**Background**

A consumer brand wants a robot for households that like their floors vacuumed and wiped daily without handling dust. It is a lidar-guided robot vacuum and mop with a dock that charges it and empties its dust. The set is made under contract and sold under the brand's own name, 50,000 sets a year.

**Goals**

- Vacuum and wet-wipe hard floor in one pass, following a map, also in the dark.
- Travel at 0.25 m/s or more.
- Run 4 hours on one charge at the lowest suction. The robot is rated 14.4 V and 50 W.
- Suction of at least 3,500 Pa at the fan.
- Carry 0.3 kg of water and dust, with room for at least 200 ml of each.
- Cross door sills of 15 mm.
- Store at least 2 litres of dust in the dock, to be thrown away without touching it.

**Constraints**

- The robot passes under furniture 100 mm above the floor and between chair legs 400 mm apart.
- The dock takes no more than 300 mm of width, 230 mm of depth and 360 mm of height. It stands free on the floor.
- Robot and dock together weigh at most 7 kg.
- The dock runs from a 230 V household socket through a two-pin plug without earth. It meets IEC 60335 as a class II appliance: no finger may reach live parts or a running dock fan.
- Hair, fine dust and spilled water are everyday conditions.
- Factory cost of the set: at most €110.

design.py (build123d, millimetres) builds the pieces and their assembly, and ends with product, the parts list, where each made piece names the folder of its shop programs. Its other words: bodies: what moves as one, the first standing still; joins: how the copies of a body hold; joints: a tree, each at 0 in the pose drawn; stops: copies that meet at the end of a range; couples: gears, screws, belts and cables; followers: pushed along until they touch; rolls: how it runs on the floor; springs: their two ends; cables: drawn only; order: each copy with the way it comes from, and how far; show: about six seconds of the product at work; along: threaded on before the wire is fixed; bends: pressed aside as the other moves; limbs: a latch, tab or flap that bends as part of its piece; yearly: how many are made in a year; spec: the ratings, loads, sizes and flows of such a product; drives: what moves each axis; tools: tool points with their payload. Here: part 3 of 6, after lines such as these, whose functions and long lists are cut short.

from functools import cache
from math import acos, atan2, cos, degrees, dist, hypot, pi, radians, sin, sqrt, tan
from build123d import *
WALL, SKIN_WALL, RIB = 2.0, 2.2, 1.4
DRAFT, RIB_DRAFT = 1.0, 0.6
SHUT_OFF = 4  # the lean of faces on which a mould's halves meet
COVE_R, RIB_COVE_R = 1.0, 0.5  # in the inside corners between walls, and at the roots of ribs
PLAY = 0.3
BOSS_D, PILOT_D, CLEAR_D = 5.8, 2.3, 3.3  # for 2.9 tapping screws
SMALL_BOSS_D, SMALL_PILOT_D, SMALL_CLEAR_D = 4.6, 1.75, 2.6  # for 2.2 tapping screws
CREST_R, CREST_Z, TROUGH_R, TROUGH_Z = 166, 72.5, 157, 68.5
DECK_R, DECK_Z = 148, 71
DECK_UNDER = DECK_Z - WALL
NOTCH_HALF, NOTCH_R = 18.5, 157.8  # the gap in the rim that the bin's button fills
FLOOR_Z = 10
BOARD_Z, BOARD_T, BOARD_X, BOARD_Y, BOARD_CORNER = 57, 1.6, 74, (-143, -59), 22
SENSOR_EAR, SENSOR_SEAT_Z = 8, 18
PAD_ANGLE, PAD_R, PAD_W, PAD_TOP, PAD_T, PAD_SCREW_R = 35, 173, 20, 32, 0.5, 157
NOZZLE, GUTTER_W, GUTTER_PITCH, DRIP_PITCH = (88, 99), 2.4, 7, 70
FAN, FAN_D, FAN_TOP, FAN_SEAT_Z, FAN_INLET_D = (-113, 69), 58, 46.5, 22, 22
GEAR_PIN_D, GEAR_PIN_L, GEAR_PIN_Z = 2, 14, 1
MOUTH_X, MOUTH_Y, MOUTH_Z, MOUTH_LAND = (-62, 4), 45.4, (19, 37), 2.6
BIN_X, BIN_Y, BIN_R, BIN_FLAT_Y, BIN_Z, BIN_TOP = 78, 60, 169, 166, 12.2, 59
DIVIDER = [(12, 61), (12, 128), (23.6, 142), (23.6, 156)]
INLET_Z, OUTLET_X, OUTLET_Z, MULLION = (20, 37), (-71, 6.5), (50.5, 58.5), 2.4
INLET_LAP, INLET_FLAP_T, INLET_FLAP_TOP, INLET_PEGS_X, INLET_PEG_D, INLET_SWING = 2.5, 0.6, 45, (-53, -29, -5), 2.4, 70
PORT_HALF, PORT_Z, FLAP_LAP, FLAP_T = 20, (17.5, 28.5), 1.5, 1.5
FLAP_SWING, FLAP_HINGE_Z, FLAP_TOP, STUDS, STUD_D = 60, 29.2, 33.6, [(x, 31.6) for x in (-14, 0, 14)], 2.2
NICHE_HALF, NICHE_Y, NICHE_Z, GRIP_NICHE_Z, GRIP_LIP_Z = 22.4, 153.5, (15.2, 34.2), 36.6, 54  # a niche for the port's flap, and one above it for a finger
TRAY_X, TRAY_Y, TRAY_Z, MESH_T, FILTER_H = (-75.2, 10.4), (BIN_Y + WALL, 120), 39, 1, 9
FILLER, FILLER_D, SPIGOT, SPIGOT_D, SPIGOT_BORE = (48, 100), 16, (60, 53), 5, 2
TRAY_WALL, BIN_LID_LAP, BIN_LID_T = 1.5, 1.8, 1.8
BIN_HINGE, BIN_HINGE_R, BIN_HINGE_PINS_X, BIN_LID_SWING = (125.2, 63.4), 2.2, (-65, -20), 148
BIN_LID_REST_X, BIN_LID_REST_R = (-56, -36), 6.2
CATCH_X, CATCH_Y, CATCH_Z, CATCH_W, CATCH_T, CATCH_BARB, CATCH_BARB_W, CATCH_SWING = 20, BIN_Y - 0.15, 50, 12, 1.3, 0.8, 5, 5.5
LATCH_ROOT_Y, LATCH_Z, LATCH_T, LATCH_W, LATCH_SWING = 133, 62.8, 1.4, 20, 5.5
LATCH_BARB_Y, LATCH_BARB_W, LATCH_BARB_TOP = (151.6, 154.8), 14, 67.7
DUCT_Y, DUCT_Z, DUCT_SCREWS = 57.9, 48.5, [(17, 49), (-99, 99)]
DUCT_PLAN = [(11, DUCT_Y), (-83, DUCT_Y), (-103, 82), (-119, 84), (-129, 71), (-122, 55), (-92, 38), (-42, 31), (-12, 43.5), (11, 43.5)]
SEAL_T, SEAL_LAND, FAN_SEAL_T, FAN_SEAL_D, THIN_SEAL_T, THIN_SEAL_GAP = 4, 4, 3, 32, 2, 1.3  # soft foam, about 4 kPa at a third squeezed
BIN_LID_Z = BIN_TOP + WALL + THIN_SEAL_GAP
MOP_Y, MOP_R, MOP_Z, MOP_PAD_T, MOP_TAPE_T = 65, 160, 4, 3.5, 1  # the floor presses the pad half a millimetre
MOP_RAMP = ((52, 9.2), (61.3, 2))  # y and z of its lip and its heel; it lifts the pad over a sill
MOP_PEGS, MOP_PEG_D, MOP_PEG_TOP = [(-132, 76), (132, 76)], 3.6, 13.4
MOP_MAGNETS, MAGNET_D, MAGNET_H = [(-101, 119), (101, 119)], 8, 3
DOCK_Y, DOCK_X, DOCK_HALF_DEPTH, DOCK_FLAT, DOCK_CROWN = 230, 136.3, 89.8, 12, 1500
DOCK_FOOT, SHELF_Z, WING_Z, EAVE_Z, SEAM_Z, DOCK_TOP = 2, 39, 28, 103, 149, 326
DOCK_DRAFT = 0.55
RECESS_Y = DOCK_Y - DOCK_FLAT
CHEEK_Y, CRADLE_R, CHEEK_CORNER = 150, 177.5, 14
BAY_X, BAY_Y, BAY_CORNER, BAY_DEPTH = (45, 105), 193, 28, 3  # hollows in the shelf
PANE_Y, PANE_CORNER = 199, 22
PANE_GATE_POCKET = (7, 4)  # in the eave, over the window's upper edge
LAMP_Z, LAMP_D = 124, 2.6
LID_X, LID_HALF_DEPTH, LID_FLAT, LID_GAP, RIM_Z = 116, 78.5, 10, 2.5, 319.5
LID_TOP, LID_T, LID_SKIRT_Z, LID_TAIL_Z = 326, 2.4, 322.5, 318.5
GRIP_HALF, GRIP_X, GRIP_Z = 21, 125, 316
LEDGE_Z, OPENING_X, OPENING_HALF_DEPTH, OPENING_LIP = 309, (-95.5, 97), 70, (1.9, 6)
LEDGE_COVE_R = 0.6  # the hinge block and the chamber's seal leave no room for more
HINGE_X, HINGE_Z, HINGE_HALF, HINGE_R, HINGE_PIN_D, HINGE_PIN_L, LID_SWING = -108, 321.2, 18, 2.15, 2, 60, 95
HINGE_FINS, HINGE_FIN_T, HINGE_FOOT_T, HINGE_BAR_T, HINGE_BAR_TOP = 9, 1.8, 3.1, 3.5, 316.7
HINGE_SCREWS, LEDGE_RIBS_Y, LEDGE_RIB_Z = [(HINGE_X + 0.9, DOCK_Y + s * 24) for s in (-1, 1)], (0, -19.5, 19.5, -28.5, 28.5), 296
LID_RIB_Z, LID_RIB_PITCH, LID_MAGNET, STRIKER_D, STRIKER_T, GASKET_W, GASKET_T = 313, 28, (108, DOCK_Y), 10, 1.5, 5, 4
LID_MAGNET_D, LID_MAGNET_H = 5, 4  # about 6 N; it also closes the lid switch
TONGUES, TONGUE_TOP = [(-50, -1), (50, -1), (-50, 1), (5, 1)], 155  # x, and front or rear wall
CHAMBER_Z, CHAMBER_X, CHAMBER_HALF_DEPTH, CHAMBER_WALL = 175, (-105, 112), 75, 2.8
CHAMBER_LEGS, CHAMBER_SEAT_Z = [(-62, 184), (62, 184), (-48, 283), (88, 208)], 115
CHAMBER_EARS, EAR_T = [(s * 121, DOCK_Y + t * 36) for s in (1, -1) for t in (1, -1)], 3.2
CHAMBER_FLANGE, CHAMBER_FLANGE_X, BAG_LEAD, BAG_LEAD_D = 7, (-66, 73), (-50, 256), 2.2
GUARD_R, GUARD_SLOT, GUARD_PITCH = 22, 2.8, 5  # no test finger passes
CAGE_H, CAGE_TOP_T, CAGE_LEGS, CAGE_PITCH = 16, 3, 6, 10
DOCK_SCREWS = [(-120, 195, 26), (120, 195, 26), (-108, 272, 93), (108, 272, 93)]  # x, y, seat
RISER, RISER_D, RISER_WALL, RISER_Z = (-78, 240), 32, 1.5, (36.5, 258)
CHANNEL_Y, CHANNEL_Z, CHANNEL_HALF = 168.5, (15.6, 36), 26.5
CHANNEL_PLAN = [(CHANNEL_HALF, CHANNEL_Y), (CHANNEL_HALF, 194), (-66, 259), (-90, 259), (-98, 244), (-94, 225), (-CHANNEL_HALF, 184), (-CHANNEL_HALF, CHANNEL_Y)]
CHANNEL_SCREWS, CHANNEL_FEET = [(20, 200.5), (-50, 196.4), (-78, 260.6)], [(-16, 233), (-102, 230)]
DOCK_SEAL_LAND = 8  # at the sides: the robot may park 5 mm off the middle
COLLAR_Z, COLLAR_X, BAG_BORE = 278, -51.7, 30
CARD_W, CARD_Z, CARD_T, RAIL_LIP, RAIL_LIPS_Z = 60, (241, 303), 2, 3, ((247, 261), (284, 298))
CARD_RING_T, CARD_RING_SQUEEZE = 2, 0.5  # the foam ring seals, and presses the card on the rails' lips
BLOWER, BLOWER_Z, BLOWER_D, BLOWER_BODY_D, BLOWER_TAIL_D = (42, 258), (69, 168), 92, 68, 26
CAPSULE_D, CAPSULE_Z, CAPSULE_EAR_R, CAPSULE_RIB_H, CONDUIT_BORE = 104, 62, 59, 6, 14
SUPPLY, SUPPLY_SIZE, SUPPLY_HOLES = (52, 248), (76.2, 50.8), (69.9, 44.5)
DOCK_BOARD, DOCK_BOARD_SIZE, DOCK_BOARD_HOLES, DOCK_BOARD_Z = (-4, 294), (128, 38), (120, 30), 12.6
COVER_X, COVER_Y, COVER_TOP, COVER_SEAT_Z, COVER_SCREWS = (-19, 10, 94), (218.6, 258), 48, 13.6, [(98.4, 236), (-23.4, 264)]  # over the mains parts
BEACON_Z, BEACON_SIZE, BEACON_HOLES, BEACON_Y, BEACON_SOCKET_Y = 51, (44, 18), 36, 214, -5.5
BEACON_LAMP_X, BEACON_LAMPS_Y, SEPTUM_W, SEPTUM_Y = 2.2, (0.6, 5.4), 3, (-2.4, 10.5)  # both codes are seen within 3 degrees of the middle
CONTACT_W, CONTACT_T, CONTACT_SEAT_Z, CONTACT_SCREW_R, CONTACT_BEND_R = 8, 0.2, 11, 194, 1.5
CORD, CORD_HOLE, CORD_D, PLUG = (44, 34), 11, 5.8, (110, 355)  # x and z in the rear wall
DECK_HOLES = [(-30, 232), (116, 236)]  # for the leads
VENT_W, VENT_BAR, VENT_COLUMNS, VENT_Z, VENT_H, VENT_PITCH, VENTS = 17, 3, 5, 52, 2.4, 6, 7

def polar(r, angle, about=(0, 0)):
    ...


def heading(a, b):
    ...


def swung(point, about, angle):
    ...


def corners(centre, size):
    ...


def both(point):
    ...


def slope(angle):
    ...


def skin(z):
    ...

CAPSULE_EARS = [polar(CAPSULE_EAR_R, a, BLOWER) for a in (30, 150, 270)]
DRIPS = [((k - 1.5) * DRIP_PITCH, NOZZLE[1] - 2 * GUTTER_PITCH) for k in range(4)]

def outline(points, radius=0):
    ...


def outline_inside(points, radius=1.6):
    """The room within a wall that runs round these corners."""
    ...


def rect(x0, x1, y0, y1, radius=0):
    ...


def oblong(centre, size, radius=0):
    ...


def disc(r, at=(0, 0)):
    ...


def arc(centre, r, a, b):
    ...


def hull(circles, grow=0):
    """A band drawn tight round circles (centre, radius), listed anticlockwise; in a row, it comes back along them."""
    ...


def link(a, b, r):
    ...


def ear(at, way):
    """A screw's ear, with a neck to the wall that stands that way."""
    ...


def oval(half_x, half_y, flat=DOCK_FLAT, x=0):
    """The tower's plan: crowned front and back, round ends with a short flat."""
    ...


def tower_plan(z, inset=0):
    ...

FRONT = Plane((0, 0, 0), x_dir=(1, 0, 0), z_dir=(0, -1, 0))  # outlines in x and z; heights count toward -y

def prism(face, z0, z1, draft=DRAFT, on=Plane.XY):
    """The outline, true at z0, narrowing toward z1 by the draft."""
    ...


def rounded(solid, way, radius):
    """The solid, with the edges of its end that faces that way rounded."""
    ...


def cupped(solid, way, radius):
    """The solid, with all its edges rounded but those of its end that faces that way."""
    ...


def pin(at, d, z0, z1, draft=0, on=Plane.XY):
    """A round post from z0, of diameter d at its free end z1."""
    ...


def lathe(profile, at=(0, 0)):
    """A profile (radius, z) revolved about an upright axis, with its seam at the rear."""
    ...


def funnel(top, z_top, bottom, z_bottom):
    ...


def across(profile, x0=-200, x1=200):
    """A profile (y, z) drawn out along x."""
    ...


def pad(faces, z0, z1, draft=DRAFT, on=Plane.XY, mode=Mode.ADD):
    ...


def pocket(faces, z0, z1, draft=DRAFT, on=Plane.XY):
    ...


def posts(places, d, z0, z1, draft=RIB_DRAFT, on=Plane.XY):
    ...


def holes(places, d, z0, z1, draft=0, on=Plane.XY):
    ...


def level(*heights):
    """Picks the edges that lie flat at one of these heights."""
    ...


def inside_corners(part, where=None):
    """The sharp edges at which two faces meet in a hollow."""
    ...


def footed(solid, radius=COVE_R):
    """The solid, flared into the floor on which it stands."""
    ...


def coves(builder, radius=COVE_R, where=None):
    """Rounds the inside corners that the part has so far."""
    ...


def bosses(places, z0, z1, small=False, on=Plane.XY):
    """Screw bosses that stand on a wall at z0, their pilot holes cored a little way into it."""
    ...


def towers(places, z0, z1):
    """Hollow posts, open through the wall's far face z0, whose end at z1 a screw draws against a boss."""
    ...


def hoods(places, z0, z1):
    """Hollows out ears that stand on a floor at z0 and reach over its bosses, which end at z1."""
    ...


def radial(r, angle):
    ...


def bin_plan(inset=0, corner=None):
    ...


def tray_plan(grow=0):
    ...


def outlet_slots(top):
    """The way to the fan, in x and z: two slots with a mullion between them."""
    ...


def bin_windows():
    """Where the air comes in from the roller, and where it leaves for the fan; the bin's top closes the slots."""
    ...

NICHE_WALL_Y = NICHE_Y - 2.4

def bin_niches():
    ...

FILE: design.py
def emptying_port():
    """The port, and the holes for its flap's studs."""
    return [prism(rect(-PORT_HALF, PORT_HALF, *PORT_Z, 1), -NICHE_Y, -NICHE_WALL_Y, 0, FRONT), *(pin(p, STUD_D, -NICHE_Y, -NICHE_WALL_Y, on=FRONT) for p in STUDS)]


def make_bin():
    floor = BIN_Z + WALL
    divider = outline([(x - 1.2, y) for x, y in DIVIDER] + [(x + 1.2, y) for x, y in DIVIDER[::-1]])
    niche_walls = rect(-NICHE_HALF - 2.4, NICHE_HALF + 2.4, NICHE_WALL_Y, 180, 2) + rect(0, NICHE_HALF + 2.4, NICHE_WALL_Y, 170)
    with BuildPart() as box:
        pad(bin_plan(), BIN_TOP, BIN_Z, RIB_DRAFT)
        pocket(bin_plan(WALL, WALL), BIN_TOP, floor, RIB_DRAFT)
        add(prism(divider + niche_walls, floor, BIN_TOP, 0.55) & prism(bin_plan(1), BIN_TOP, BIN_Z, RIB_DRAFT))
        coves(box)
        pad([rect(x0, x1, y - 0.9, y + 0.9) for x0, x1 in ((-BIN_X + 1.2, TRAY_X[0] + 4), (TRAY_X[1] - 3, DIVIDER[0][0])) for y in (72, 112)], floor, TRAY_Z, 0.55)  # carry the filter tray
        coves(box, RIB_COVE_R, lambda edge: not level(TRAY_Z)(edge))
        add([*bin_windows(), *bin_niches(), *emptying_port()], mode=Mode.SUBTRACT)
        add(across([(BIN_Y + 1, CATCH_Z), (CATCH_Y - CATCH_BARB, CATCH_Z + 0.02), (CATCH_Y - CATCH_BARB, CATCH_Z + 0.6), (BIN_Y + 0.2, CATCH_Z + 3), (BIN_Y + 1, CATCH_Z + 3)],
                   CATCH_X - CATCH_BARB_W / 2, CATCH_X + CATCH_BARB_W / 2))  # the lid's catch snaps over it
        posts([SPIGOT], SPIGOT_D - 0.2, -BIN_Y - 1, -BIN_Y + 6, DRAFT, FRONT)
        holes([SPIGOT], SPIGOT_BORE, -BIN_Y - 2.6, -BIN_Y + 6, on=FRONT)
    return box.part


def bin_hinge_halves(outer):
    """The x of the two hinges' halves: the outer ones stand on the bin's top, the inner ones belong to the lid."""
    return [sorted((x + s * PLAY / 2, x + s * GEAR_PIN_L / 2)) for x, s in zip(BIN_HINGE_PINS_X, (-1, 1) if outer else (1, -1))]


def make_bin_top():
    top = BIN_TOP + WALL
    eye = prism(hull([(BIN_HINGE, BIN_HINGE_R + 0.1), ((BIN_HINGE[0], top), BIN_HINGE_R + 0.2)]), -BIN_X, BIN_X, 0, Plane.YZ)
    with BuildPart() as cover:
        pad(bin_plan(), BIN_TOP, top, 0)
        pocket(tray_plan(-TRAY_WALL), BIN_TOP, top, 0)
        fascia = (bin_plan() - bin_plan(1.8) - rect(-NOTCH_HALF - 0.5, NOTCH_HALF + 0.5, 0, 200)) & rect(-BIN_X + 3, BIN_X - 3, 140, 200)
        pad(list(fascia.faces()), top, TROUGH_Z - WALL - 0.4, RIB_DRAFT)
        posts([FILLER], FILLER_D + 3.2, BIN_TOP, BIN_TOP - 3, 0)
        pad(rect(-NICHE_HALF + 0.5, NICHE_HALF - 0.5, BIN_FLAT_Y - WALL, BIN_FLAT_Y), BIN_TOP, GRIP_LIP_Z)  # a finger hooks behind it
        rest_y, rest_z = swung((BIN_HINGE[0] - BIN_LID_REST_R, BIN_LID_Z + BIN_LID_T), BIN_HINGE, -BIN_LID_SWING)
        pad(rect(*BIN_LID_REST_X, rest_y, rest_y + 1.8), top, rest_z, RIB_DRAFT)  # the open lid lies back on it
        coves(cover, where=lambda edge: edge.length > 10)
        pad([rect(x - 0.7, x + 0.7, 70, 120) for x in (DIVIDER[0][0] + 1.8, BIN_X - WALL - 0.9)] + [rect(20, 70, BIN_Y + 2.2, BIN_Y + 3.6)], BIN_TOP, BIN_TOP - 2, 0)  # find the walls for welding
        holes([FILLER], FILLER_D, top, BIN_TOP - 3, DRAFT)
        posts([(0, LATCH_ROOT_Y)], SMALL_BOSS_D, BIN_TOP, BIN_TOP - 2.5, 0)
        pad(oblong((0, LATCH_ROOT_Y), (LATCH_W, 9)), top, LATCH_Z, 0)
        pad([oblong((s * (LATCH_W / 2 + 0.9), LATCH_ROOT_Y), (1.6, 9)) for s in (1, -1)], top, LATCH_Z + 1, 0)
        holes([(0, LATCH_ROOT_Y)], SMALL_PILOT_D, LATCH_Z, BIN_TOP - 1.7)
        for x in bin_hinge_halves(True):
            add(eye & prism(rect(*x, BIN_HINGE[0] - 3, BIN_HINGE[0] + 3), top, DECK_UNDER, RIB_DRAFT))
            holes([BIN_HINGE], GEAR_PIN_D - 0.02, *x, on=Plane.YZ)
    return cover.part


def latch_relief():
    """Room for the button to dip."""
    return across([(LATCH_BARB_Y[1] - 2, LATCH_Z), (175.2, LATCH_Z), (175, LATCH_Z + 2.6)])


def make_bin_latch():
    """A leaf with a barb that catches in the shell. Its button fills the gap in the rim: the thumb presses it, while a finger draws the bin by its niche."""
    (toe, heel), leaf_top, neck = LATCH_BARB_Y, LATCH_Z + LATCH_T, TROUGH_Z - WALL - 0.6

    def button(inset):
        inner, outer, half = NOTCH_R + 0.4 + inset, skin(CREST_Z) - inset, NOTCH_HALF - 0.5 - inset
        a, b = degrees(acos(half / inner)), degrees(acos(half / outer))
        return Face(Wire([arc((0, 0), outer, b, 180 - b), Edge.make_line(polar(outer, 180 - b), polar(inner, 180 - a)),
                          arc((0, 0), inner, a, 180 - a), Edge.make_line(polar(inner, a), polar(outer, b))]))

    barb = across([(toe - 2.4, leaf_top), (heel - 0.5, LATCH_BARB_TOP), (heel - 0.04, LATCH_BARB_TOP), (heel, neck), (NOTCH_R + 1, neck), (NOTCH_R + 1, leaf_top)])
    with BuildPart() as latch:
        pad(rect(-LATCH_W / 2, LATCH_W / 2, LATCH_ROOT_Y - 4.5, NOTCH_R + 1), LATCH_Z, leaf_top, 0)
        add(barb & prism(rect(-LATCH_BARB_W / 2, LATCH_BARB_W / 2, LATCH_ROOT_Y, 180), leaf_top, DECK_Z))
        pad(button(0), LATCH_Z, CREST_Z)
        fillet(latch.edges().group_by(Axis.Z)[-1], 0.8)
        add(cupped(prism(button(1.6), LATCH_Z, CREST_Z - 1.6), (0, 0, -1), 0.8), mode=Mode.SUBTRACT)
        add(latch_relief(), mode=Mode.SUBTRACT)
        holes([(0, LATCH_ROOT_Y)], SMALL_CLEAR_D, LATCH_Z, leaf_top)
    return latch.part


FLAP_PLANE = Plane((0, TRAY_Y[0] + BIN_TOP * slope(RIB_DRAFT), 0), x_dir=(1, 0, 0), z_dir=(0, -1, -slope(RIB_DRAFT)))  # where the tray lies on the bin's front wall
INLET_PEGS = [(x, (TRAY_Z + INLET_FLAP_TOP) / 2) for x in INLET_PEGS_X]


def inlet_flap_outline(grow=0):
    return rect(MOUTH_X[0] - INLET_LAP - grow, MOUTH_X[1] + INLET_LAP + grow, INLET_Z[0] - INLET_LAP - grow, INLET_FLAP_TOP + grow, 1)


def tray_windows():
    return [prism(face, -TRAY_Y[0], -TRAY_Y[0] - 1.8, 0, FRONT) for face in outlet_slots(BIN_TOP + 1)]


def make_filter_tray():
    """A shaft with a ledge, bonded to the bin's front wall and top so that no air passes the filter by. With filter and mesh lifted out, the bin is tipped and rinsed through it."""
    with BuildPart() as tray:
        pad(tray_plan(), BIN_TOP, TRAY_Z, RIB_DRAFT)
        pocket(tray_plan(-TRAY_WALL), BIN_TOP, TRAY_Z + TRAY_WALL, RIB_DRAFT)
        pocket(oblong((sum(TRAY_X) / 2, sum(TRAY_Y) / 2), (TRAY_X[1] - TRAY_X[0] - 8, TRAY_Y[1] - TRAY_Y[0] - 8), 2), TRAY_Z, TRAY_Z + TRAY_WALL, 0)
        add(tray_windows(), mode=Mode.SUBTRACT)
        pocket(inlet_flap_outline(0.2) - [disc(INLET_PEG_D / 2, p) for p in INLET_PEGS], 0.1, -INLET_FLAP_T, 0, FLAP_PLANE)  # the flap's root is shut in here, on three pegs
    return tray.part


def make_inlet_flap():
    """The suction lifts it; at rest it keeps the dirt in."""
    with BuildPart() as flap:
        pad(inlet_flap_outline(), 0, INLET_FLAP_T, 0)
        holes(INLET_PEGS, INLET_PEG_D + 0.1, 0, INLET_FLAP_T)
    return flap.part


CATCH_FOOT = CATCH_Z - 4


def catch_eye():
    return prism(oblong((CATCH_X, CATCH_Z + 1.7), (CATCH_BARB_W + 1, 3.4)), CATCH_T + 0.2 - CATCH_Y, -CATCH_Y, 0, FRONT)


def make_bin_lid():
    """It is hinged at the rear and snaps shut at the front; in the robot, a rib of the top shell also presses it on its seal."""
    top, outer = BIN_LID_Z + BIN_LID_T, CATCH_Y - CATCH_T
    knuckle = hull([(BIN_HINGE, BIN_HINGE_R), ((BIN_HINGE[0] - 12, top - 0.6), 0.6)]) - rect(0, BIN_HINGE[0] - BIN_HINGE_R, 0, BIN_LID_Z)
    catch = across([(outer - 0.15, BIN_LID_Z), (outer, CATCH_FOOT + 1.6), (outer - 1.6, CATCH_FOOT + 1), (outer - 1.6, CATCH_FOOT), (CATCH_Y - 0.15, CATCH_FOOT), (CATCH_Y, BIN_LID_Z)])
    with BuildPart() as lid:
        pad(tray_plan(BIN_LID_LAP), BIN_LID_Z, top, 0)
        chamfer(lid.edges().group_by(Axis.Z)[-1], 1)
        pad(tray_plan(-TRAY_WALL - 0.3), BIN_LID_Z, BIN_TOP)
        pocket(tray_plan(-TRAY_WALL - 1.5), BIN_TOP, BIN_LID_Z)
        posts(corners((sum(TRAY_X) / 2, sum(TRAY_Y) / 2), (TRAY_X[1] - TRAY_X[0] - 7.6, 36)), 2, BIN_LID_Z, TRAY_Z + TRAY_WALL + MESH_T + FILTER_H - 0.2)  # press the filter's rim down
        for x in bin_hinge_halves(False):
            pad(rect(*x, TRAY_Y[1] - 1, BIN_HINGE[0]), BIN_LID_Z, top, 0)
            pad(knuckle.faces()[0], *x, 0, Plane.YZ)
            holes([BIN_HINGE], GEAR_PIN_D + 0.2, *x, on=Plane.YZ)
        pad(outline([(TRAY_X[1] - 6, BIN_Y + 0.2), (CATCH_X - CATCH_W / 2, outer - 0.15), (CATCH_X + CATCH_W / 2, outer - 0.15), (CATCH_X + CATCH_W / 2, 66), (TRAY_X[1], 80), (TRAY_X[1] - 6, 80)]), BIN_LID_Z, top, 0)
        add(catch & prism(oblong((CATCH_X, BIN_Y), (CATCH_W, 20)), BIN_LID_Z, CATCH_FOOT, RIB_DRAFT))
        add(catch_eye(), mode=Mode.SUBTRACT)
    return lid.part

def make_bin_lid_seal():
    with BuildPart() as seal:
        pad(tray_plan(BIN_LID_LAP), 0, THIN_SEAL_T, 0)
        pocket(tray_plan(-TRAY_WALL), 0, THIN_SEAL_T, 0)
    return seal.part


def make_filler_plug():
    r = FILLER_D / 2 + 0.15
    with BuildPart() as plug:
        add(lathe([(0, WALL), (r + 3, WALL), (r + 3, 0), (r, 0), (r, -4), (r - 0.6, -5), (r - 2, -5), (r - 2, 0), (0, 0)]))
        pad(link((0, 0), (0, 15), 4), 0, WALL, 0)
        holes([(0, 0)], 1.3, 0, WALL)  # breather
    return plug.part


def make_port_flap():
    """Its outer face on z = 0. Three studs are pulled through the bin's wall, and it bends at the groove below them."""
    r, inside = STUD_D / 2, FLAP_T + NICHE_Y - NICHE_WALL_Y - (STUDS[0][1] - 1.8 - BIN_Z - WALL) * slope(0.55)
    with BuildPart() as flap:
        pad(rect(-PORT_HALF - FLAP_LAP, PORT_HALF + FLAP_LAP, PORT_Z[0] - FLAP_LAP, FLAP_TOP, 1), 0, FLAP_T, 0)
        pocket(oblong((0, FLAP_HINGE_Z), (3 * PORT_HALF, 1.2)), 0, FLAP_T / 2, 0)
        add([lathe([(0, FLAP_T), (r, FLAP_T), (r, inside), (r + 0.7, inside), (r + 0.7, inside + 0.5), (r - 0.4, inside + 2.5), (0, inside + 2.5)], p) for p in STUDS])
    return flap.part


def duct_windows():
    return [prism(face, -DUCT_Y, -DUCT_Y + 2.3, 0, FRONT) for face in outlet_slots(OUTLET_Z[1])]


def make_air_duct():
    plan = outline(DUCT_PLAN, 2.6)
    with BuildPart() as duct:
        pad([plan] + [link(p, q, 4) for p, q in zip(DUCT_SCREWS, (polar(9, 180, DUCT_SCREWS[0]), polar(9, 60, FAN)))], DUCT_Z, DUCT_Z + WALL, 0)
        pad(plan, DUCT_Z + WALL, DECK_UNDER, RIB_DRAFT)
        add(rounded(prism(outline_inside(DUCT_PLAN), DECK_UNDER, DUCT_Z + WALL, RIB_DRAFT), (0, 0, -1), COVE_R), mode=Mode.SUBTRACT)
        pocket(rect(OUTLET_X[0] - 0.5, OUTLET_X[1] + 0.5, DUCT_Y - 3 * WALL, DUCT_Y - WALL), DECK_UNDER, DUCT_Z + WALL, RIB_DRAFT)  # the floor runs level into the windows
        holes([FAN], FAN_INLET_D, DUCT_Z, DUCT_Z + WALL + COVE_R)
        holes(DUCT_SCREWS, CLEAR_D, DUCT_Z, DUCT_Z + WALL)
        add(duct_windows(), mode=Mode.SUBTRACT)
    return duct.part


def foam_frame(x, z, beside=SEAL_LAND, above=SEAL_LAND, thick=SEAL_T):
    with BuildPart() as seal:
        pad(rect(x[0] - beside, x[1] + beside, z[0] - SEAL_LAND, z[1] + above, 2), 0, thick, 0)
        pocket(rect(*x, *z, 1), 0, thick, 0)
    return seal.part


def make_inlet_seal():
    return foam_frame(MOUTH_X, INLET_Z)


def make_outlet_seal():
    return foam_frame(OUTLET_X, OUTLET_Z, above=BIN_TOP + WALL - OUTLET_Z[1], thick=FAN_SEAL_T)


def make_fan_seal():
    with BuildPart() as seal:
        posts([(0, 0)], FAN_SEAL_D, 0, FAN_SEAL_T, 0)
        holes([(0, 0)], FAN_INLET_D, 0, FAN_SEAL_T)
    return seal.part


def mop_plan(inset=0, front=MOP_Y):
    face = (disc(MOP_R - inset) & rect(-200, 200, front + inset, 200)).faces()[0]
    return face.fillet_2d(8 - inset, [v for v in face.vertices() if abs(v.Y - front - inset) < 0.1])


def mop_hollow(wall):
    """The room inside the holder, behind its ramp."""
    (lip_y, lip_z), (heel_y, heel_z) = MOP_RAMP
    rise = 1.3 * wall
    return rounded(prism(mop_plan(wall, lip_y), FLOOR_Z, MOP_Z + wall), (0, 0, -1), wall / 2) - across([(lip_y, 0), (heel_y, 0), (heel_y, heel_z + rise), (lip_y, lip_z + rise)])


def gutters():
    """From the nozzle to the middle, then forked twice: the four drips have ways of one length."""
    y0, y1, y2 = (NOZZLE[1] - k * GUTTER_PITCH for k in range(3))
    ways = [(NOZZLE, (0, y0)), ((0, y0), (0, y1)), ((-DRIP_PITCH, y1), (DRIP_PITCH, y1))]
    return ways + [((x, y1), (x, y2)) for x in (-DRIP_PITCH, DRIP_PITCH)] + [tuple(DRIPS[:2]), tuple(DRIPS[2:])]


def make_mop_holder():
    lip, (heel_y, heel_z) = MOP_RAMP
    with BuildPart() as holder:
        pad(mop_plan(0, lip[0]), FLOOR_Z, heel_z)
        add(across([(0, 0), (200, 0), (200, MOP_Z), (heel_y + 1.5, MOP_Z), (heel_y + 1.2, heel_z), (heel_y, heel_z), lip, (0, lip[1])]), mode=Mode.SUBTRACT)
        add(mop_hollow(1.8), mode=Mode.SUBTRACT)
        posts(MOP_PEGS, MOP_PEG_D, MOP_Z + 1, MOP_PEG_TOP, 3)  # they take the pad's drag off the magnets
        posts(MOP_MAGNETS, MAGNET_D + 3, MOP_Z, FLOOR_Z)
        holes(MOP_MAGNETS, MAGNET_D + 0.2, FLOOR_Z - MAGNET_H, FLOOR_Z)
        pad([rect(x - 0.6, x + 0.6, heel_y - 3.5, sqrt((MOP_R - 1) ** 2 - x * x)) for x in (-60, -20, 20, 60)], MOP_Z + 1.5, FLOOR_Z - 1.2, 0)
        pad([link(a, b, GUTTER_W / 2 + 1.2) for a, b in gutters()] + [disc(4.6, NOZZLE)], MOP_Z + 1, FLOOR_Z - 1.2, 0)
        pocket([link(a, b, GUTTER_W / 2) for a, b in gutters()] + [disc(3.4, NOZZLE)], FLOOR_Z, MOP_Z + 1.8, 0)
        holes(DRIPS, 1.5, MOP_Z, FLOOR_Z)
    return holder.part


def make_mop_pad():
    with BuildPart() as cloth:
        pad(mop_plan(-2), 0, MOP_PAD_T, 0)
    return cloth.part


# The dock

RECESS_SLOPE = slope(RIB_DRAFT) * (RECESS_Y - 100)
DOCK_DECK = EAVE_Z + 2.9
SHELF_UNDER = SHELF_Z - 2.8
DOCK_FLOOR_TOP, CHAMBER_FLOOR = DOCK_FOOT + 2.6, CHAMBER_Z + CHAMBER_WALL
LAMP_Y = DOCK_Y - DOCK_HALF_DEPTH + (LAMP_Z - DOCK_FOOT) * slope(DOCK_DRAFT)


def recess(inset=0):
    """The room under the tower's overhang, in which the window stands."""
    return across([(100, SHELF_Z - RECESS_SLOPE + inset), (RECESS_Y, SHELF_Z + inset), (RECESS_Y, EAVE_Z - inset), (100, EAVE_Z + RECESS_SLOPE - inset)])


def cheek_plan(inset=0):
    half = DOCK_X - inset
    face = (outline([(-half - RECESS_SLOPE / 20, RECESS_Y + 6), (-half + RECESS_SLOPE, 100), (half - RECESS_SLOPE, 100), (half + RECESS_SLOPE / 20, RECESS_Y + 6)])
            - disc(CRADLE_R + inset)).faces()[0]
    return face.fillet_2d(4.2 - inset, face.vertices().group_by(Axis.Y)[0])


def rear_openings():
    """Exhaust slots and the cord's hole."""
    rear = -DOCK_Y - DOCK_HALF_DEPTH - 2
    columns = [(k - (VENT_COLUMNS - 1) / 2) * (VENT_W + VENT_BAR) for k in range(VENT_COLUMNS)]
    slots = [rect(x - VENT_W / 2, x + VENT_W / 2, z, z + VENT_H) for x in columns for z in (VENT_Z + k * VENT_PITCH for k in range(VENTS))]
    return [prism(slot, rear, rear + 8, RIB_DRAFT, FRONT) for slot in slots] + [pin(CORD, CORD_HOLE, rear, rear + 8, on=FRONT)]


def shelf_bays(grow=0):
    """The hollows in the shelf, which open toward the robot."""
    low = SHELF_Z - BAY_DEPTH - grow
    above = across([(100, low - RECESS_SLOPE), (RECESS_Y, low), (RECESS_Y, SHELF_Z + 1), (100, SHELF_Z + 1)])
    x0, x1 = BAY_X[0] - grow, BAY_X[1] + grow
    plans = [outline([(s * (x0 - 1), 100), (s * (x1 + 1), 100), (s * x1, BAY_Y + grow), (s * x0, BAY_Y + grow)], BAY_CORNER + grow) for s in (1, -1)]
    return [prism(plan, SHELF_Z + 1, WING_Z, 3) & above for plan in plans]


def make_dock_body():
    wing = across([(100, 0), (186, 0), (186, WING_Z - 0.4), (100, WING_Z + 0.6)]) & prism(
        outline([(-150, 90), (150, 90), (150, CHEEK_Y), (120, CHEEK_Y), (118, 190), (-118, 190), (-120, CHEEK_Y), (-150, CHEEK_Y)]), 0, 40, 0)
    front = across([(100, 0), (RECESS_Y, 0), (RECESS_Y, 50), (100, 50)])
    under_shelf = (prism(cheek_plan(SKIN_WALL), DOCK_FOOT, SHELF_UNDER, DOCK_DRAFT) - shelf_bays(SKIN_WALL)).solid()
    roof_edges = {edge for face in under_shelf.faces() if face.normal_at().Z > 0.9 for edge in face.edges()}
    hollows = inside_corners(under_shelf)
    under_shelf = under_shelf.fillet(COVE_R, [edge for edge in under_shelf.edges() if edge in roof_edges and edge not in hollows])
    with BuildPart() as cheeks:
        pad(cheek_plan(), DOCK_FOOT, SHELF_Z + 5, DOCK_DRAFT)
        add(across([(100, SHELF_Z - RECESS_SLOPE), (336, SHELF_Z + RECESS_SLOPE), (336, 60), (100, 60)]), mode=Mode.SUBTRACT)
        fillet(cheeks.faces().sort_by(Axis.Z)[-1].edges(), 2)
    with BuildPart() as body:
        pad(tower_plan(DOCK_FOOT), DOCK_FOOT, SEAM_Z, DOCK_DRAFT)
        add([recess(), front], mode=Mode.SUBTRACT)
        add(cheeks.part & front)
        add(rounded(prism(tower_plan(DOCK_FOOT, SKIN_WALL), DOCK_FOOT, EAVE_Z, DOCK_DRAFT), (0, 0, 1), COVE_R) & across([(RECESS_Y, 0), (400, 0), (400, 200), (RECESS_Y, 200)]), mode=Mode.SUBTRACT)
        add(under_shelf & front, mode=Mode.SUBTRACT)
        add([rounded(bay.solid(), (0, 0, -1), RIB_COVE_R) for bay in shelf_bays()], mode=Mode.SUBTRACT)
        add(rounded(prism(tower_plan(SEAM_Z, 1.8), SEAM_Z, DOCK_DECK, DOCK_DRAFT), (0, 0, -1), COVE_R), mode=Mode.SUBTRACT)
        add(wing, mode=Mode.SUBTRACT)
        holes([(0, LAMP_Z)], LAMP_D, -LAMP_Y + 1, -LAMP_Y - 2.8, on=FRONT)
        # inside and behind
        pocket(rect(-CHANNEL_HALF - 0.8, CHANNEL_HALF + 0.8, 0, SHELF_UNDER), -170, -182, RIB_DRAFT, FRONT)
        holes([RISER], RISER_D + 1, EAVE_Z, DOCK_DECK)
        holes([BLOWER], CAPSULE_D + 0.6, EAVE_Z - 1, DOCK_DECK)
        holes(DECK_HOLES, 12, EAVE_Z, DOCK_DECK)
        pocket(oblong((0, PANE_Y + SKIN_WALL / 2), PANE_GATE_POCKET, 1), DOCK_DECK, EAVE_Z)  # takes what is left of the window's gate
        bosses(CHAMBER_LEGS + CAPSULE_EARS, DOCK_DECK, CHAMBER_SEAT_Z)
        room = prism(tower_plan(DOCK_DECK, 1), DOCK_DECK, SEAM_Z, DOCK_DRAFT) + prism(tower_plan(SEAM_Z, SKIN_WALL + 0.15), SEAM_Z, TONGUE_TOP, 4)
        tongues = [oblong((x, DOCK_Y + s * (DOCK_HALF_DEPTH - 3)), (2.1, 14)) for x, s in TONGUES] + [oblong((s * (DOCK_X - 3), DOCK_Y), (14, 2.1)) for s in (1, -1)]
        add([prism(tongue, DOCK_DECK, TONGUE_TOP, DOCK_DRAFT) & room for tongue in tongues])  # they centre the shell's foot
        coves(body, RIB_COVE_R, lambda edge: edge.length > 30 and edge.center().Z > DOCK_DECK + 5)
        for x, y, seat in DOCK_SCREWS:
            bosses([(x, y)], SHELF_UNDER if seat < SHELF_Z else EAVE_Z, seat)
        add(rear_openings(), mode=Mode.SUBTRACT)
    return body.part


def pane_plan(inset):
    half = DOCK_X - 0.7 + PANE_CORNER - sqrt(PANE_CORNER ** 2 - (PANE_Y + PANE_CORNER - RECESS_Y) ** 2)
    return rect(-half + inset, half - inset, PANE_Y + inset, 300, PANE_CORNER - inset)


def make_dock_window():
    with BuildPart() as window:
        pad(pane_plan(0), SHELF_Z - 2, EAVE_Z + 2, 0)
        pocket(pane_plan(SKIN_WALL), SHELF_Z - 2, EAVE_Z + 2, 0)
        add(recess(0.05), mode=Mode.INTERSECT)
        bosses(both((BEACON_HOLES / 2, BEACON_Z)), -PANE_Y - SKIN_WALL, -BEACON_Y, True, FRONT)
    return window.part


BAFFLE_L = BEACON_Y - PANE_Y - SKIN_WALL - 0.1


def make_beacon_baffle():
    """Its septum parts the left lamps from the right ones. It sits on the window's bosses, shut in by the board."""
    bar_y, eyes = SEPTUM_Y[1] - 1.5, both((BEACON_HOLES / 2, 0))
    knees = both((BEACON_HOLES / 2 - 4, bar_y))
    with BuildPart() as baffle:
        pad([link(*knees, 1.5), *(link(eye, knee, 1.5) for eye, knee in zip(eyes, knees)), *(disc(SMALL_BOSS_D / 2 + 1.7, eye) for eye in eyes)], 0, WALL, 0)
        pad(rect(-SEPTUM_W / 2, SEPTUM_W / 2, *SEPTUM_Y), 0, BAFFLE_L, 4)
        holes(eyes, SMALL_BOSS_D + 0.45, 0, WALL)
    return baffle.part


PIPE_NOSE = 2.52


def make_light_pipe():
    """Its face on z = 0; the lamp sits in its back."""
    with BuildPart() as pipe:
        add(lathe([(0, 0), (LAMP_D / 2 - 0.05, 0), (LAMP_D / 2 - 0.05, PIPE_NOSE), (3, PIPE_NOSE), (2.9, 8.4), (1.55, 8.4), (1.5, 4.1), (0, 4.1)]))
    return pipe.part


def floor_front(inset):
    half = DOCK_X - SKIN_WALL - 1.3 - inset
    return (rect(-half, half, CHEEK_Y - CHEEK_CORNER + inset, DOCK_Y + 14, CHEEK_CORNER - 0.5 - inset) - disc(CRADLE_R + 3.5 + inset)).faces()[0]


def duct_cover_plan(grow=0):
    plan = outline(CHANNEL_PLAN, 2.6)
    return [Face(plan.outer_wire().offset_2d(grow)) if grow else plan] + [disc(3.2 + grow, p) for p in CHANNEL_SCREWS]


BOARD_GAP_Y = (DOCK_BOARD[1] - DOCK_BOARD_SIZE[1] / 2, DOCK_BOARD[1] + DOCK_BOARD_SIZE[1] / 2 + 2)


def make_dock_floor():
    wall = (floor_front(0) - floor_front(SKIN_WALL)) & outline([(-150, 100), (150, 100), (150, CHEEK_Y + 6), (100, 190), (-100, 190), (-150, CHEEK_Y + 6)])
    with BuildPart() as floor:
        pad([floor_front(0), tower_plan(DOCK_FOOT, SKIN_WALL + PLAY) & rect(-150, 150, RECESS_Y + 4, 400)], DOCK_FOOT, DOCK_FLOOR_TOP, 0)
        pad(wall, DOCK_FLOOR_TOP, WING_Z + 4, RIB_DRAFT)
        coves(floor, where=lambda edge: edge.length > 5)
        pocket(rect(-CHANNEL_HALF - 2.2, CHANNEL_HALF + 2.2, 160, 195), WING_Z + 4, CHANNEL_Z[0] - 3, 4)
        pocket([Rot(0, 0, 90 + s * PAD_ANGLE) * rect(175, 190, -CONTACT_W / 2 - 2.5, CONTACT_W / 2 + 2.5) for s in (1, -1)], WING_Z + 4, CONTACT_SEAT_Z - 1, 4)
        bosses(radial(CONTACT_SCREW_R, PAD_ANGLE), DOCK_FLOOR_TOP, CONTACT_SEAT_Z, small=True)
        bosses(CHANNEL_FEET, DOCK_FLOOR_TOP, CHANNEL_Z[0])
        bosses(corners(SUPPLY, SUPPLY_HOLES) + corners(DOCK_BOARD, DOCK_BOARD_HOLES), DOCK_FLOOR_TOP, DOCK_BOARD_Z)
        pad(rect(COVER_X[0], COVER_X[0] + RIB, *BOARD_GAP_Y), DOCK_FLOOR_TOP, DOCK_BOARD_Z - PLAY, RIB_DRAFT)  # closes the mains cover under the board
        pad([rect(-126, -60, 208, 208 + RIB), rect(40, 126, 208, 208 + RIB), rect(104, 104 + RIB, 216, 260)], DOCK_FLOOR_TOP, DOCK_FLOOR_TOP + 3, 0)
        # a walled well, through which the duct's cover comes off while the mains parts stay shut in
        pad([(face - disc(CRADLE_R + 3.6)).faces()[0] for face in duct_cover_plan(2.4)], DOCK_FLOOR_TOP, CHANNEL_Z[0] - PLAY, RIB_DRAFT)
        for x, y, seat in DOCK_SCREWS:
            towers([(x, y)], DOCK_FOOT, seat)
        coves(floor, RIB_COVE_R, level(DOCK_FLOOR_TOP))
        pocket(duct_cover_plan(0.7), CHANNEL_Z[0], DOCK_FOOT, RIB_DRAFT)
        bosses(COVER_SCREWS, DOCK_FLOOR_TOP, COVER_SEAT_Z)
    return floor.part


def cover_plan(inset=0):
    (x0, x1, x2), (y0, y1) = COVER_X, COVER_Y
    return outline([(x1 + inset / 2, y0 + inset), (x2 - inset, y0 + inset), (x2 - inset, 340), (x0 + inset, 340), (x0 + inset, y1 + inset / 3)], 6 - inset)


def cover_notch():
    """The board passes under the cover's wall here."""
    return prism(rect(COVER_X[0] - 2, COVER_X[0] + 4, BOARD_GAP_Y[0] - 1.1, 340), DOCK_FLOOR_TOP, DOCK_BOARD_Z + BOARD_T + 0.4, SHUT_OFF)


def make_mains_cover():
    """With the tower's rear wall it shuts in the power supply and the board's mains end, away from the blower's dust and from the vents.."""
    with BuildPart() as cover:
        pad(cover_plan(), DOCK_FLOOR_TOP, COVER_TOP, SHUT_OFF)
        pad(oblong((SUPPLY[0], COVER_Y[0] + 0.5), (8, WALL)), DOCK_FLOOR_TOP, DOCK_FLOOR_TOP + 2.5, 0)  # an upright land for the gate
        pad([ear(p, a) for p, a in zip(COVER_SCREWS, (180, 0))], DOCK_FLOOR_TOP, COVER_SEAT_Z + WALL, RIB_DRAFT)
        pocket(cover_plan(WALL), DOCK_FLOOR_TOP, COVER_TOP - WALL, SHUT_OFF)
        add(prism(tower_plan(DOCK_FOOT, SKIN_WALL + 0.4), DOCK_FOOT, EAVE_Z, DOCK_DRAFT) + prism(rect(-150, 150, 200, DOCK_Y + 20), 0, EAVE_Z, 0), mode=Mode.INTERSECT)
        hoods(COVER_SCREWS, DOCK_FLOOR_TOP, COVER_SEAT_Z)
        add(cover_notch(), mode=Mode.SUBTRACT)
        posts([BLOWER], CONDUIT_BORE + 3.4, COVER_TOP, CAPSULE_Z - CAPSULE_RIB_H - PLAY)  # takes the blower's leads from its capsule
        holes([BLOWER], CONDUIT_BORE, COVER_TOP - WALL, CAPSULE_Z - CAPSULE_RIB_H, RIB_DRAFT)
    return cover.part


def channel_mouth():
    return prism(rect(-CHANNEL_HALF + 3, CHANNEL_HALF - 3, CHANNEL_Z[0], CHANNEL_Z[1] - WALL - 0.4), -CHANNEL_Y, -CHANNEL_Y - 3.5, 0, FRONT)


SEAL_HALF = CHANNEL_HALF - 3.5


def make_dock_duct():
    (low, high), plan = CHANNEL_Z, outline(CHANNEL_PLAN, 2.6)
    with BuildPart() as duct:
        pad(plan, low, high)
        pad([link(p, polar(8, heading(p, (-55, 220) if p[0] > -50 else RISER), p), 4) for p in CHANNEL_FEET], low, low + WALL, 0)
        pad([disc(SMALL_BOSS_D / 2 + 0.2, p) for p in CHANNEL_SCREWS], low, low + 7)
        pad(rect(-SEAL_HALF - DOCK_SEAL_LAND, SEAL_HALF + DOCK_SEAL_LAND, CHANNEL_Y, CHANNEL_Y + 2.4), low, high)  # flange behind the seal
        add(rounded(prism(outline_inside(CHANNEL_PLAN), low, high - WALL), (0, 0, 1), COVE_R), mode=Mode.SUBTRACT)
        add(footed(pin(RISER, RISER_D + 3.6, high, high + 10, RIB_DRAFT), 0.4))
        add(rounded(pin(RISER, RISER_D + 0.1, high + 10, high, RIB_DRAFT), (0, 0, -1), RIB_COVE_R), mode=Mode.SUBTRACT)
        holes([RISER], RISER_D, high + 10, high + 8.4, 22)  # lead-in for the riser
        holes([RISER], RISER_D - 2 * RISER_WALL, high - WALL, high)
        add(channel_mouth(), mode=Mode.SUBTRACT)
        holes(CHANNEL_SCREWS, SMALL_PILOT_D, low, low + 7)
        holes(CHANNEL_FEET, CLEAR_D, low, low + WALL)
    return duct.part


def make_dock_duct_cover():
    low = CHANNEL_Z[0]
    outer, inner = (Face(outline(CHANNEL_PLAN).outer_wire().offset_2d(-WALL - inset, Kind.INTERSECTION)) for inset in (PLAY, PLAY + RIB))
    with BuildPart() as cover:
        pad(duct_cover_plan(), low - WALL, low, 0)
        pad((outer - inner) & rect(-200, 200, CHANNEL_Y + 5, 400), low, low + 1.6, 0)  # a lip inside the duct's walls; the vacuum draws the cover tight
        holes(CHANNEL_SCREWS, SMALL_CLEAR_D, low - WALL, low)
    return cover.part


def make_dock_seal():
    return foam_frame((-SEAL_HALF, SEAL_HALF), (CHANNEL_Z[0] + 0.6, CHANNEL_Z[1] - WALL - 0.4), beside=DOCK_SEAL_LAND)


def make_riser():
    with BuildPart() as tube:
        posts([(0, 0)], RISER_D, 0, RISER_Z[1] - RISER_Z[0], 0)
        holes([(0, 0)], RISER_D - 2 * RISER_WALL, 0, RISER_Z[1] - RISER_Z[0])
    return tube.part


HOLDER_X = COLLAR_X - CARD_RING_T + CARD_RING_SQUEEZE  # the face on which the bag's collar seals
ELBOW_REACH, ELBOW_FOOT = HOLDER_X - RISER[0], RISER_Z[1] - 10 - COLLAR_Z


def elbow_bores():
    r, seat = RISER_D / 2, ELBOW_FOOT + 10
    socket = lathe([(0, ELBOW_FOOT), (r + 0.17, ELBOW_FOOT), (r + 0.05, seat), (r - RISER_WALL + 0.4, seat), (r - RISER_WALL, r), (0, r)])
    return [socket, pin((0, 0), BAG_BORE - 2 * SKIN_WALL, ELBOW_REACH, 0, RIB_DRAFT, Plane.YZ)]


def make_bag_elbow():
    """About the point where riser and spigot cross."""
    r = RISER_D / 2
    with BuildPart() as elbow:
        add(lathe([(0, ELBOW_FOOT), (r + WALL, ELBOW_FOOT), (r + WALL, r + 0.5), (r + 0.5, r + WALL), (0, r + WALL + 0.8)]))
        posts([(0, 0)], BAG_BORE, 0, ELBOW_REACH, 0, Plane.YZ)
        add(elbow_bores(), mode=Mode.SUBTRACT)
    return elbow.part


BAG_SWITCH, BAG_SWITCH_PRESSED = (RISER[1], CARD_Z[0] - 4.6), 10  # y and z; degrees of its lever
BAG_SWITCH_SCREW = (BAG_SWITCH[0], BAG_SWITCH[1] - SENSOR_EAR)
LIP_X = COLLAR_X + CARD_T


def lip_windows():
    """The mould forms the backs of the rails' lips through these; they widen away from the lips."""
    middle, back = CARD_W / 2 + PLAY - RAIL_LIP / 2, HOLDER_X - WALL
    flare = 2 * (LIP_X - back) * slope(SHUT_OFF) + 0.1
    return [prism(oblong((RISER[1] + s * middle, (low + high) / 2), (RAIL_LIP + flare, high - low + flare)), back, LIP_X, SHUT_OFF, Plane.YZ) for s in (1, -1) for low, high in RAIL_LIPS_Z]


def make_bag_holder():
    """The bag's card slides down between its rails onto a ledge, and there presses the bag switch."""
    y, half, back, foot = RISER[1], CARD_W / 2 + PLAY, HOLDER_X - WALL, CARD_Z[0] - WALL
    with BuildPart() as holder:
        pad([rect(y - half - WALL, y + half + WALL, foot, CARD_Z[1] - 3), rect(y - 8, y + 8, BAG_SWITCH_SCREW[1] - 4, foot)], back, HOLDER_X, 0, Plane.YZ)
        for s in (1, -1):
            pad(rect(*sorted((y + s * half, y + s * (half + WALL))), foot, CARD_Z[1] - 3), HOLDER_X, LIP_X + WALL, RIB_DRAFT, Plane.YZ)
            pad(rect(*sorted((y + s * 10, y + s * (half + 1))), foot, CARD_Z[0]), HOLDER_X, LIP_X, RIB_DRAFT, Plane.YZ)
            pad(oblong((y + s * (RISER_D / 2 + WALL + 1.2), COLLAR_Z), (WALL, 16)), back, RISER[0] - 2, RIB_DRAFT, Plane.YZ)  # they straddle the elbow, and keep the rails upright
            pad([rect(*sorted((y + s * (half - RAIL_LIP), y + s * (half + 1))), *z) for z in RAIL_LIPS_Z], LIP_X, LIP_X + WALL, 0, Plane.YZ)
        add(lip_windows(), mode=Mode.SUBTRACT)
        posts([(y, COLLAR_Z)], BAG_BORE + 3.6, back, RISER[0] + RISER_D / 2 + WALL + PLAY, on=Plane.YZ)
        holes([(y, COLLAR_Z)], BAG_BORE + 0.06, back - 6, HOLDER_X, RIB_DRAFT, Plane.YZ)
        posts([BAG_SWITCH_SCREW], SMALL_BOSS_D, back, HOLDER_X - 5.5, on=Plane.YZ)
        holes([BAG_SWITCH_SCREW], SMALL_PILOT_D - 0.05, HOLDER_X - 5.5, HOLDER_X, RIB_DRAFT, Plane.YZ)
    return holder.part


def make_motor_capsule():
    top = CHAMBER_SEAT_Z + EAR_T
    with BuildPart() as capsule:
        pad(disc(CAPSULE_D / 2, BLOWER), top, CAPSULE_Z)
        pad([link(p, BLOWER, 6) for p in CAPSULE_EARS], CHAMBER_SEAT_Z, top, 0)
        pocket(disc(CAPSULE_D / 2 - WALL, BLOWER), top, CAPSULE_Z + WALL)
        posts([BLOWER], BLOWER_TAIL_D + 13.6, CAPSULE_Z + WALL, CAPSULE_Z + 13)
        holes([BLOWER], BLOWER_TAIL_D + 10, CAPSULE_Z + 13, CAPSULE_Z + WALL, RIB_DRAFT)
        holes([polar(35, 30 * k, BLOWER) for k in range(12)], 14, CAPSULE_Z, CAPSULE_Z + WALL)  # exhaust
        pad([Pos(*BLOWER) * Rot(0, 0, 15 + 60 * k) * oblong((0, 0), (CAPSULE_D - 4, RIB + 0.1)) for k in range(3)], CAPSULE_Z, CAPSULE_Z - CAPSULE_RIB_H, RIB_DRAFT)
        posts([BLOWER], CONDUIT_BORE + 3.2, CAPSULE_Z, CAPSULE_Z - CAPSULE_RIB_H)
        holes([BLOWER], CONDUIT_BORE, CAPSULE_Z + WALL, CAPSULE_Z - CAPSULE_RIB_H, RIB_DRAFT)  # for the leads
        holes(CAPSULE_EARS, CLEAR_D, CHAMBER_SEAT_Z, top)
    return capsule.part


def make_motor_foot_mount():
    r, seat = BLOWER_TAIL_D / 2, BLOWER_Z[0] - CAPSULE_Z - WALL
    with BuildPart() as mount:
        add(lathe([(7, 0), (r + 5, 0), (r + 5, 12), (r - 0.3, 12), (r - 0.3, seat), (7, seat)]))  # grips the motor's tail
    return mount.part


MOUNT_NECK_D = 56


def make_motor_head_mount():
    r, neck = BLOWER_D / 2, CHAMBER_Z - BLOWER_Z[1] + 0.8
    with BuildPart() as mount:
        add(lathe([(r, -8), (r + 3, -8), (r + 3, 3), (MOUNT_NECK_D / 2, 3), (MOUNT_NECK_D / 2, neck), (MOUNT_NECK_D / 2 - 5, neck), (MOUNT_NECK_D / 2 - 5, 0), (r, 0)]))
    return mount.part


def span_plan(x, half_depth, grow=0):
    return oval((x[1] - x[0]) / 2 + grow, half_depth + grow, LID_FLAT, sum(x) / 2)


LEDGE_UNDER = LEDGE_Z - SKIN_WALL
CHAMBER_TOP = LEDGE_UNDER - THIN_SEAL_GAP
CHAMBER_EAR_Z = CHAMBER_TOP - EAR_T
PRE_FILTER_D, PRE_FILTER_T = 70, 6
CHAMBER_RIB_COVE_R = 0.4  # small enough for the cage, the filter and the motor's mount to seat


def make_bag_chamber():
    floor = CHAMBER_FLOOR
    with BuildPart() as chamber:
        pad(span_plan(CHAMBER_X, CHAMBER_HALF_DEPTH), CHAMBER_TOP, CHAMBER_Z)
        pad([link(p, (0.7 * p[0], p[1]), 5) for p in CHAMBER_EARS], CHAMBER_TOP, CHAMBER_EAR_Z)
        pad(span_plan(CHAMBER_X, CHAMBER_HALF_DEPTH, CHAMBER_FLANGE) & rect(*CHAMBER_FLANGE_X, 0, 400), CHAMBER_TOP, CHAMBER_EAR_Z)  # keeps the long sides straight
        add(rounded(prism(span_plan(CHAMBER_X, CHAMBER_HALF_DEPTH, -CHAMBER_WALL), CHAMBER_TOP, floor), (0, 0, -1), CHAMBER_WALL / 2), mode=Mode.SUBTRACT)
        holes(CHAMBER_EARS, CLEAR_D, CHAMBER_EAR_Z, CHAMBER_TOP)
        towers(CHAMBER_LEGS, floor, CHAMBER_SEAT_Z)
        posts([RISER], RISER_D + 3.6, floor, floor + 8)
        holes([RISER], RISER_D + 0.1, floor + 8, CHAMBER_Z, RIB_DRAFT)
        posts([BLOWER], MOUNT_NECK_D + 3.4, CHAMBER_Z, CHAMBER_Z - 3, 0)
        coves(chamber, where=level(CHAMBER_Z, floor, CHAMBER_EAR_Z))
        pad([rect(x - 0.8, x + 0.8, 196, 268 if x < 0 else 216) for x in (-40, -12, 16, 44, 72)], floor, floor + PRE_FILTER_T, RIB_DRAFT)  # keep the bag off the floor
        holes([BLOWER], MOUNT_NECK_D + 0.2, CHAMBER_Z, CHAMBER_Z - 3)
        posts([BLOWER], PRE_FILTER_D + 3, floor, floor + 3, 0)
        holes([BLOWER], PRE_FILTER_D, floor, floor + 3)
        coves(chamber, CHAMBER_RIB_COVE_R, level(CHAMBER_Z, floor))
        slots = [(x, sqrt(GUARD_R ** 2 - (abs(x) + GUARD_SLOT / 2) ** 2)) for x in (k * GUARD_PITCH for k in range(-4, 5))]
        pocket([Pos(*BLOWER) * rect(x - GUARD_SLOT / 2, x + GUARD_SLOT / 2, *sorted((s * 1.1, s * end))) for x, end in slots for s in (1, -1)], CHAMBER_Z, floor, 0)  # guard over the motor
        holes([BAG_LEAD], BAG_LEAD_D + 0.1, CHAMBER_Z, floor)  # the bag switch's two leads are cemented in
    return chamber.part


CAGE_R = PRE_FILTER_D / 2 + 1.7 + PLAY


def cage_room():
    return prism(disc(CAGE_R), 0, CAGE_H, SHUT_OFF)


def make_filter_cage():
    """It stands round the motor filter and keeps the bag off it, so that the air comes in from all sides."""
    top = CAGE_H - CAGE_TOP_T
    legs = [prism(Rot(0, 0, 360 * k / CAGE_LEGS) * rect(CAGE_R - 3, CAGE_R + 3, -3, 3), 0, CAGE_H, DRAFT) for k in range(CAGE_LEGS)]
    slots = [rect(x - CAGE_PITCH / 2 + 1, x + CAGE_PITCH / 2 - 1, *sorted((s, s * CAGE_R))) & disc(CAGE_R - 3) for x in ((k - 2.5) * CAGE_PITCH for k in range(6)) for s in (1, -1)]
    with BuildPart() as cage:
        pad(disc(CAGE_R + WALL), 0, 3, SHUT_OFF)
        add([leg & prism(disc(CAGE_R + WALL), 0, CAGE_H, SHUT_OFF) for leg in legs] + [cage_room()])
        pocket(disc(CAGE_R), 0, top, SHUT_OFF)
        pocket(slots, top, CAGE_H, 0)
        posts([polar(2 * CAGE_PITCH, a) for a in (0, 90, 180, 270)], 1.6, top + 0.5, PRE_FILTER_T)  # keep the filter down
    return cage.part


def make_chamber_seal():
    with BuildPart() as seal:
        pad(span_plan(CHAMBER_X, CHAMBER_HALF_DEPTH, SEAL_LAND - CHAMBER_WALL + 0.1), 0, THIN_SEAL_T, 0)
        pocket(span_plan(CHAMBER_X, CHAMBER_HALF_DEPTH, 0.1 - CHAMBER_WALL), 0, THIN_SEAL_T, 0)
    return seal.part


def lid_plan(grow=0):
    return oval(LID_X + grow, LID_HALF_DEPTH + grow, LID_FLAT)


def make_dock_shell():
    foot, under = SEAM_Z + PLAY, DOCK_TOP - SKIN_WALL
    with BuildPart() as shell:
        pad(tower_plan(foot), foot, DOCK_TOP, DOCK_DRAFT)
        fillet(shell.edges().group_by(Axis.Z)[-1], 2.2)
        pocket(tower_plan(foot, SKIN_WALL), foot, under, DOCK_DRAFT)
        add(funnel(tower_plan(DOCK_TOP, 1.6), under + 0.1, lid_plan(LID_GAP + SKIN_WALL), RIM_Z - SKIN_WALL))
        pad([lid_plan(LID_GAP + SKIN_WALL)], RIM_Z - SKIN_WALL, LEDGE_UNDER)
        coves(shell, LEDGE_COVE_R, level(RIM_Z - SKIN_WALL))
        coves(shell, 0.3)  # under the dished rim's crest, where a larger one would sink the gloss face
        pad(rect(LID_X - 4, GRIP_X + WALL, DOCK_Y - GRIP_HALF - WALL, DOCK_Y + GRIP_HALF + WALL, 5), RIM_Z + 1.5, GRIP_Z - WALL)
        inside = prism(tower_plan(foot, 1.2), foot, under, DOCK_DRAFT)
        ribs = [rect(-DOCK_X, HINGE_X + 1.8, DOCK_Y + y - 0.85, DOCK_Y + y + 0.85) for y in LEDGE_RIBS_Y]  # under the hinge
        add([prism(rib, under, LEDGE_RIB_Z, RIB_DRAFT) & inside for rib in ribs])
        add(funnel(tower_plan(DOCK_TOP, 2.5), DOCK_TOP, lid_plan(LID_GAP), RIM_Z), mode=Mode.SUBTRACT)  # the dished rim
        add(rounded(prism(lid_plan(LID_GAP), RIM_Z, LEDGE_Z), (0, 0, -1), LEDGE_COVE_R), mode=Mode.SUBTRACT)
        pocket(rect(LID_X - 8, GRIP_X, DOCK_Y - GRIP_HALF, DOCK_Y + GRIP_HALF, 3), DOCK_TOP, GRIP_Z)  # finger recess
        pad(span_plan(OPENING_X, OPENING_HALF_DEPTH, OPENING_LIP[0]), LEDGE_UNDER, LEDGE_UNDER - OPENING_LIP[1], 3)  # a lip inside the chamber's rim holds it out against the vacuum
        coves(shell, LEDGE_COVE_R, lambda edge: level(LEDGE_UNDER)(edge) and edge.center().X > HINGE_X + 2)
        pocket(span_plan(OPENING_X, OPENING_HALF_DEPTH), LEDGE_Z, LEDGE_UNDER - OPENING_LIP[1])
        holes(HINGE_SCREWS, CLEAR_D, LEDGE_UNDER, LEDGE_Z)
        bosses(CHAMBER_EARS, RIM_Z + 0.6, CHAMBER_TOP)
    return shell.part


LID_UNDER = LID_TOP - LID_T

def make_dock_lid():
    rib_z, magnet_z = LEDGE_Z + GASKET_T * 0.65, LEDGE_Z + STRIKER_T
    fins_y = [DOCK_Y + (2 * k / (HINGE_FINS - 1) - 1) * (HINGE_HALF - HINGE_FIN_T / 2) for k in range(HINGE_FINS)]
    within = span_plan(OPENING_X, OPENING_HALF_DEPTH, GASKET_W / 2)
    ribs = [oblong((k * LID_RIB_PITCH, DOCK_Y), (RIB, 200)) for k in range(-2, 3)] + [oblong((0, fins_y[k]), (300, RIB)) for k in (0, 3, -4, -1)]
    with BuildPart() as lid:
        pad(lid_plan(), LID_TAIL_Z, LID_TOP)
        chamfer(lid.edges().group_by(Axis.Z)[-1], 1)
        pocket(lid_plan(-RIB), LID_TAIL_Z, LID_UNDER)
        pocket(lid_plan(5) - oblong((-LID_X, DOCK_Y), (40, 2 * HINGE_HALF)), LID_TAIL_Z, LID_SKIRT_Z, RIB_DRAFT)  # the skirt is deep only at the hinge
        # underneath
        for s in (1, -1):  # room for the hinge's eyes
            pocket(rect(-DOCK_X, HINGE_X + 3, *sorted((DOCK_Y + s * (HINGE_HALF + 0.05), DOCK_Y + s * (HINGE_PIN_L / 2 + 0.5)))), LID_SKIRT_Z, HINGE_Z + 3, 0)
        fins = [(rect(-DOCK_X, OPENING_X[0] + 5, y - HINGE_FIN_T / 2, y + HINGE_FIN_T / 2) & lid_plan(-0.5)) - within for y in fins_y]
        depth = outline([(-DOCK_X, LID_TAIL_Z), (HINGE_X, LID_TAIL_Z), (HINGE_X + 5, HINGE_BAR_TOP + 0.5), (0, HINGE_BAR_TOP + 0.5), (0, LID_TOP), (-DOCK_X, LID_TOP)])
        add([prism(fin, LID_UNDER, HINGE_BAR_TOP, RIB_DRAFT) & prism(depth, 0, -2 * DOCK_Y, 0, FRONT) for fin in fins])
        pad(span_plan(OPENING_X, OPENING_HALF_DEPTH, GASKET_W / 2 + 0.8), LID_UNDER, rib_z, RIB_DRAFT)  # the rib that presses the gasket
        pocket(span_plan(OPENING_X, OPENING_HALF_DEPTH, GASKET_W / 2 - 0.6), rib_z, LID_UNDER, RIB_DRAFT)
        pad([rib & within for rib in ribs], LID_UNDER, LID_RIB_Z, RIB_DRAFT)  # against the blower's 20 kPa
        holes([(HINGE_X, HINGE_Z)], HINGE_PIN_D + 0.2, -DOCK_Y - HINGE_HALF, -DOCK_Y + HINGE_HALF, on=FRONT)
        posts([LID_MAGNET], LID_MAGNET_D + 2.6, LID_UNDER, magnet_z + PLAY)
        holes([LID_MAGNET], LID_MAGNET_D + 0.2, magnet_z, magnet_z + LID_MAGNET_H)
        holes([LID_MAGNET], LID_MAGNET_D - 0.8, magnet_z + LID_MAGNET_H, LID_UNDER, RIB_DRAFT)
    return lid.part


HINGE_STOP = swung((-LID_X, LID_TAIL_Z), (HINGE_X, HINGE_Z), LID_SWING)  # where the open lid's tail bears on the block
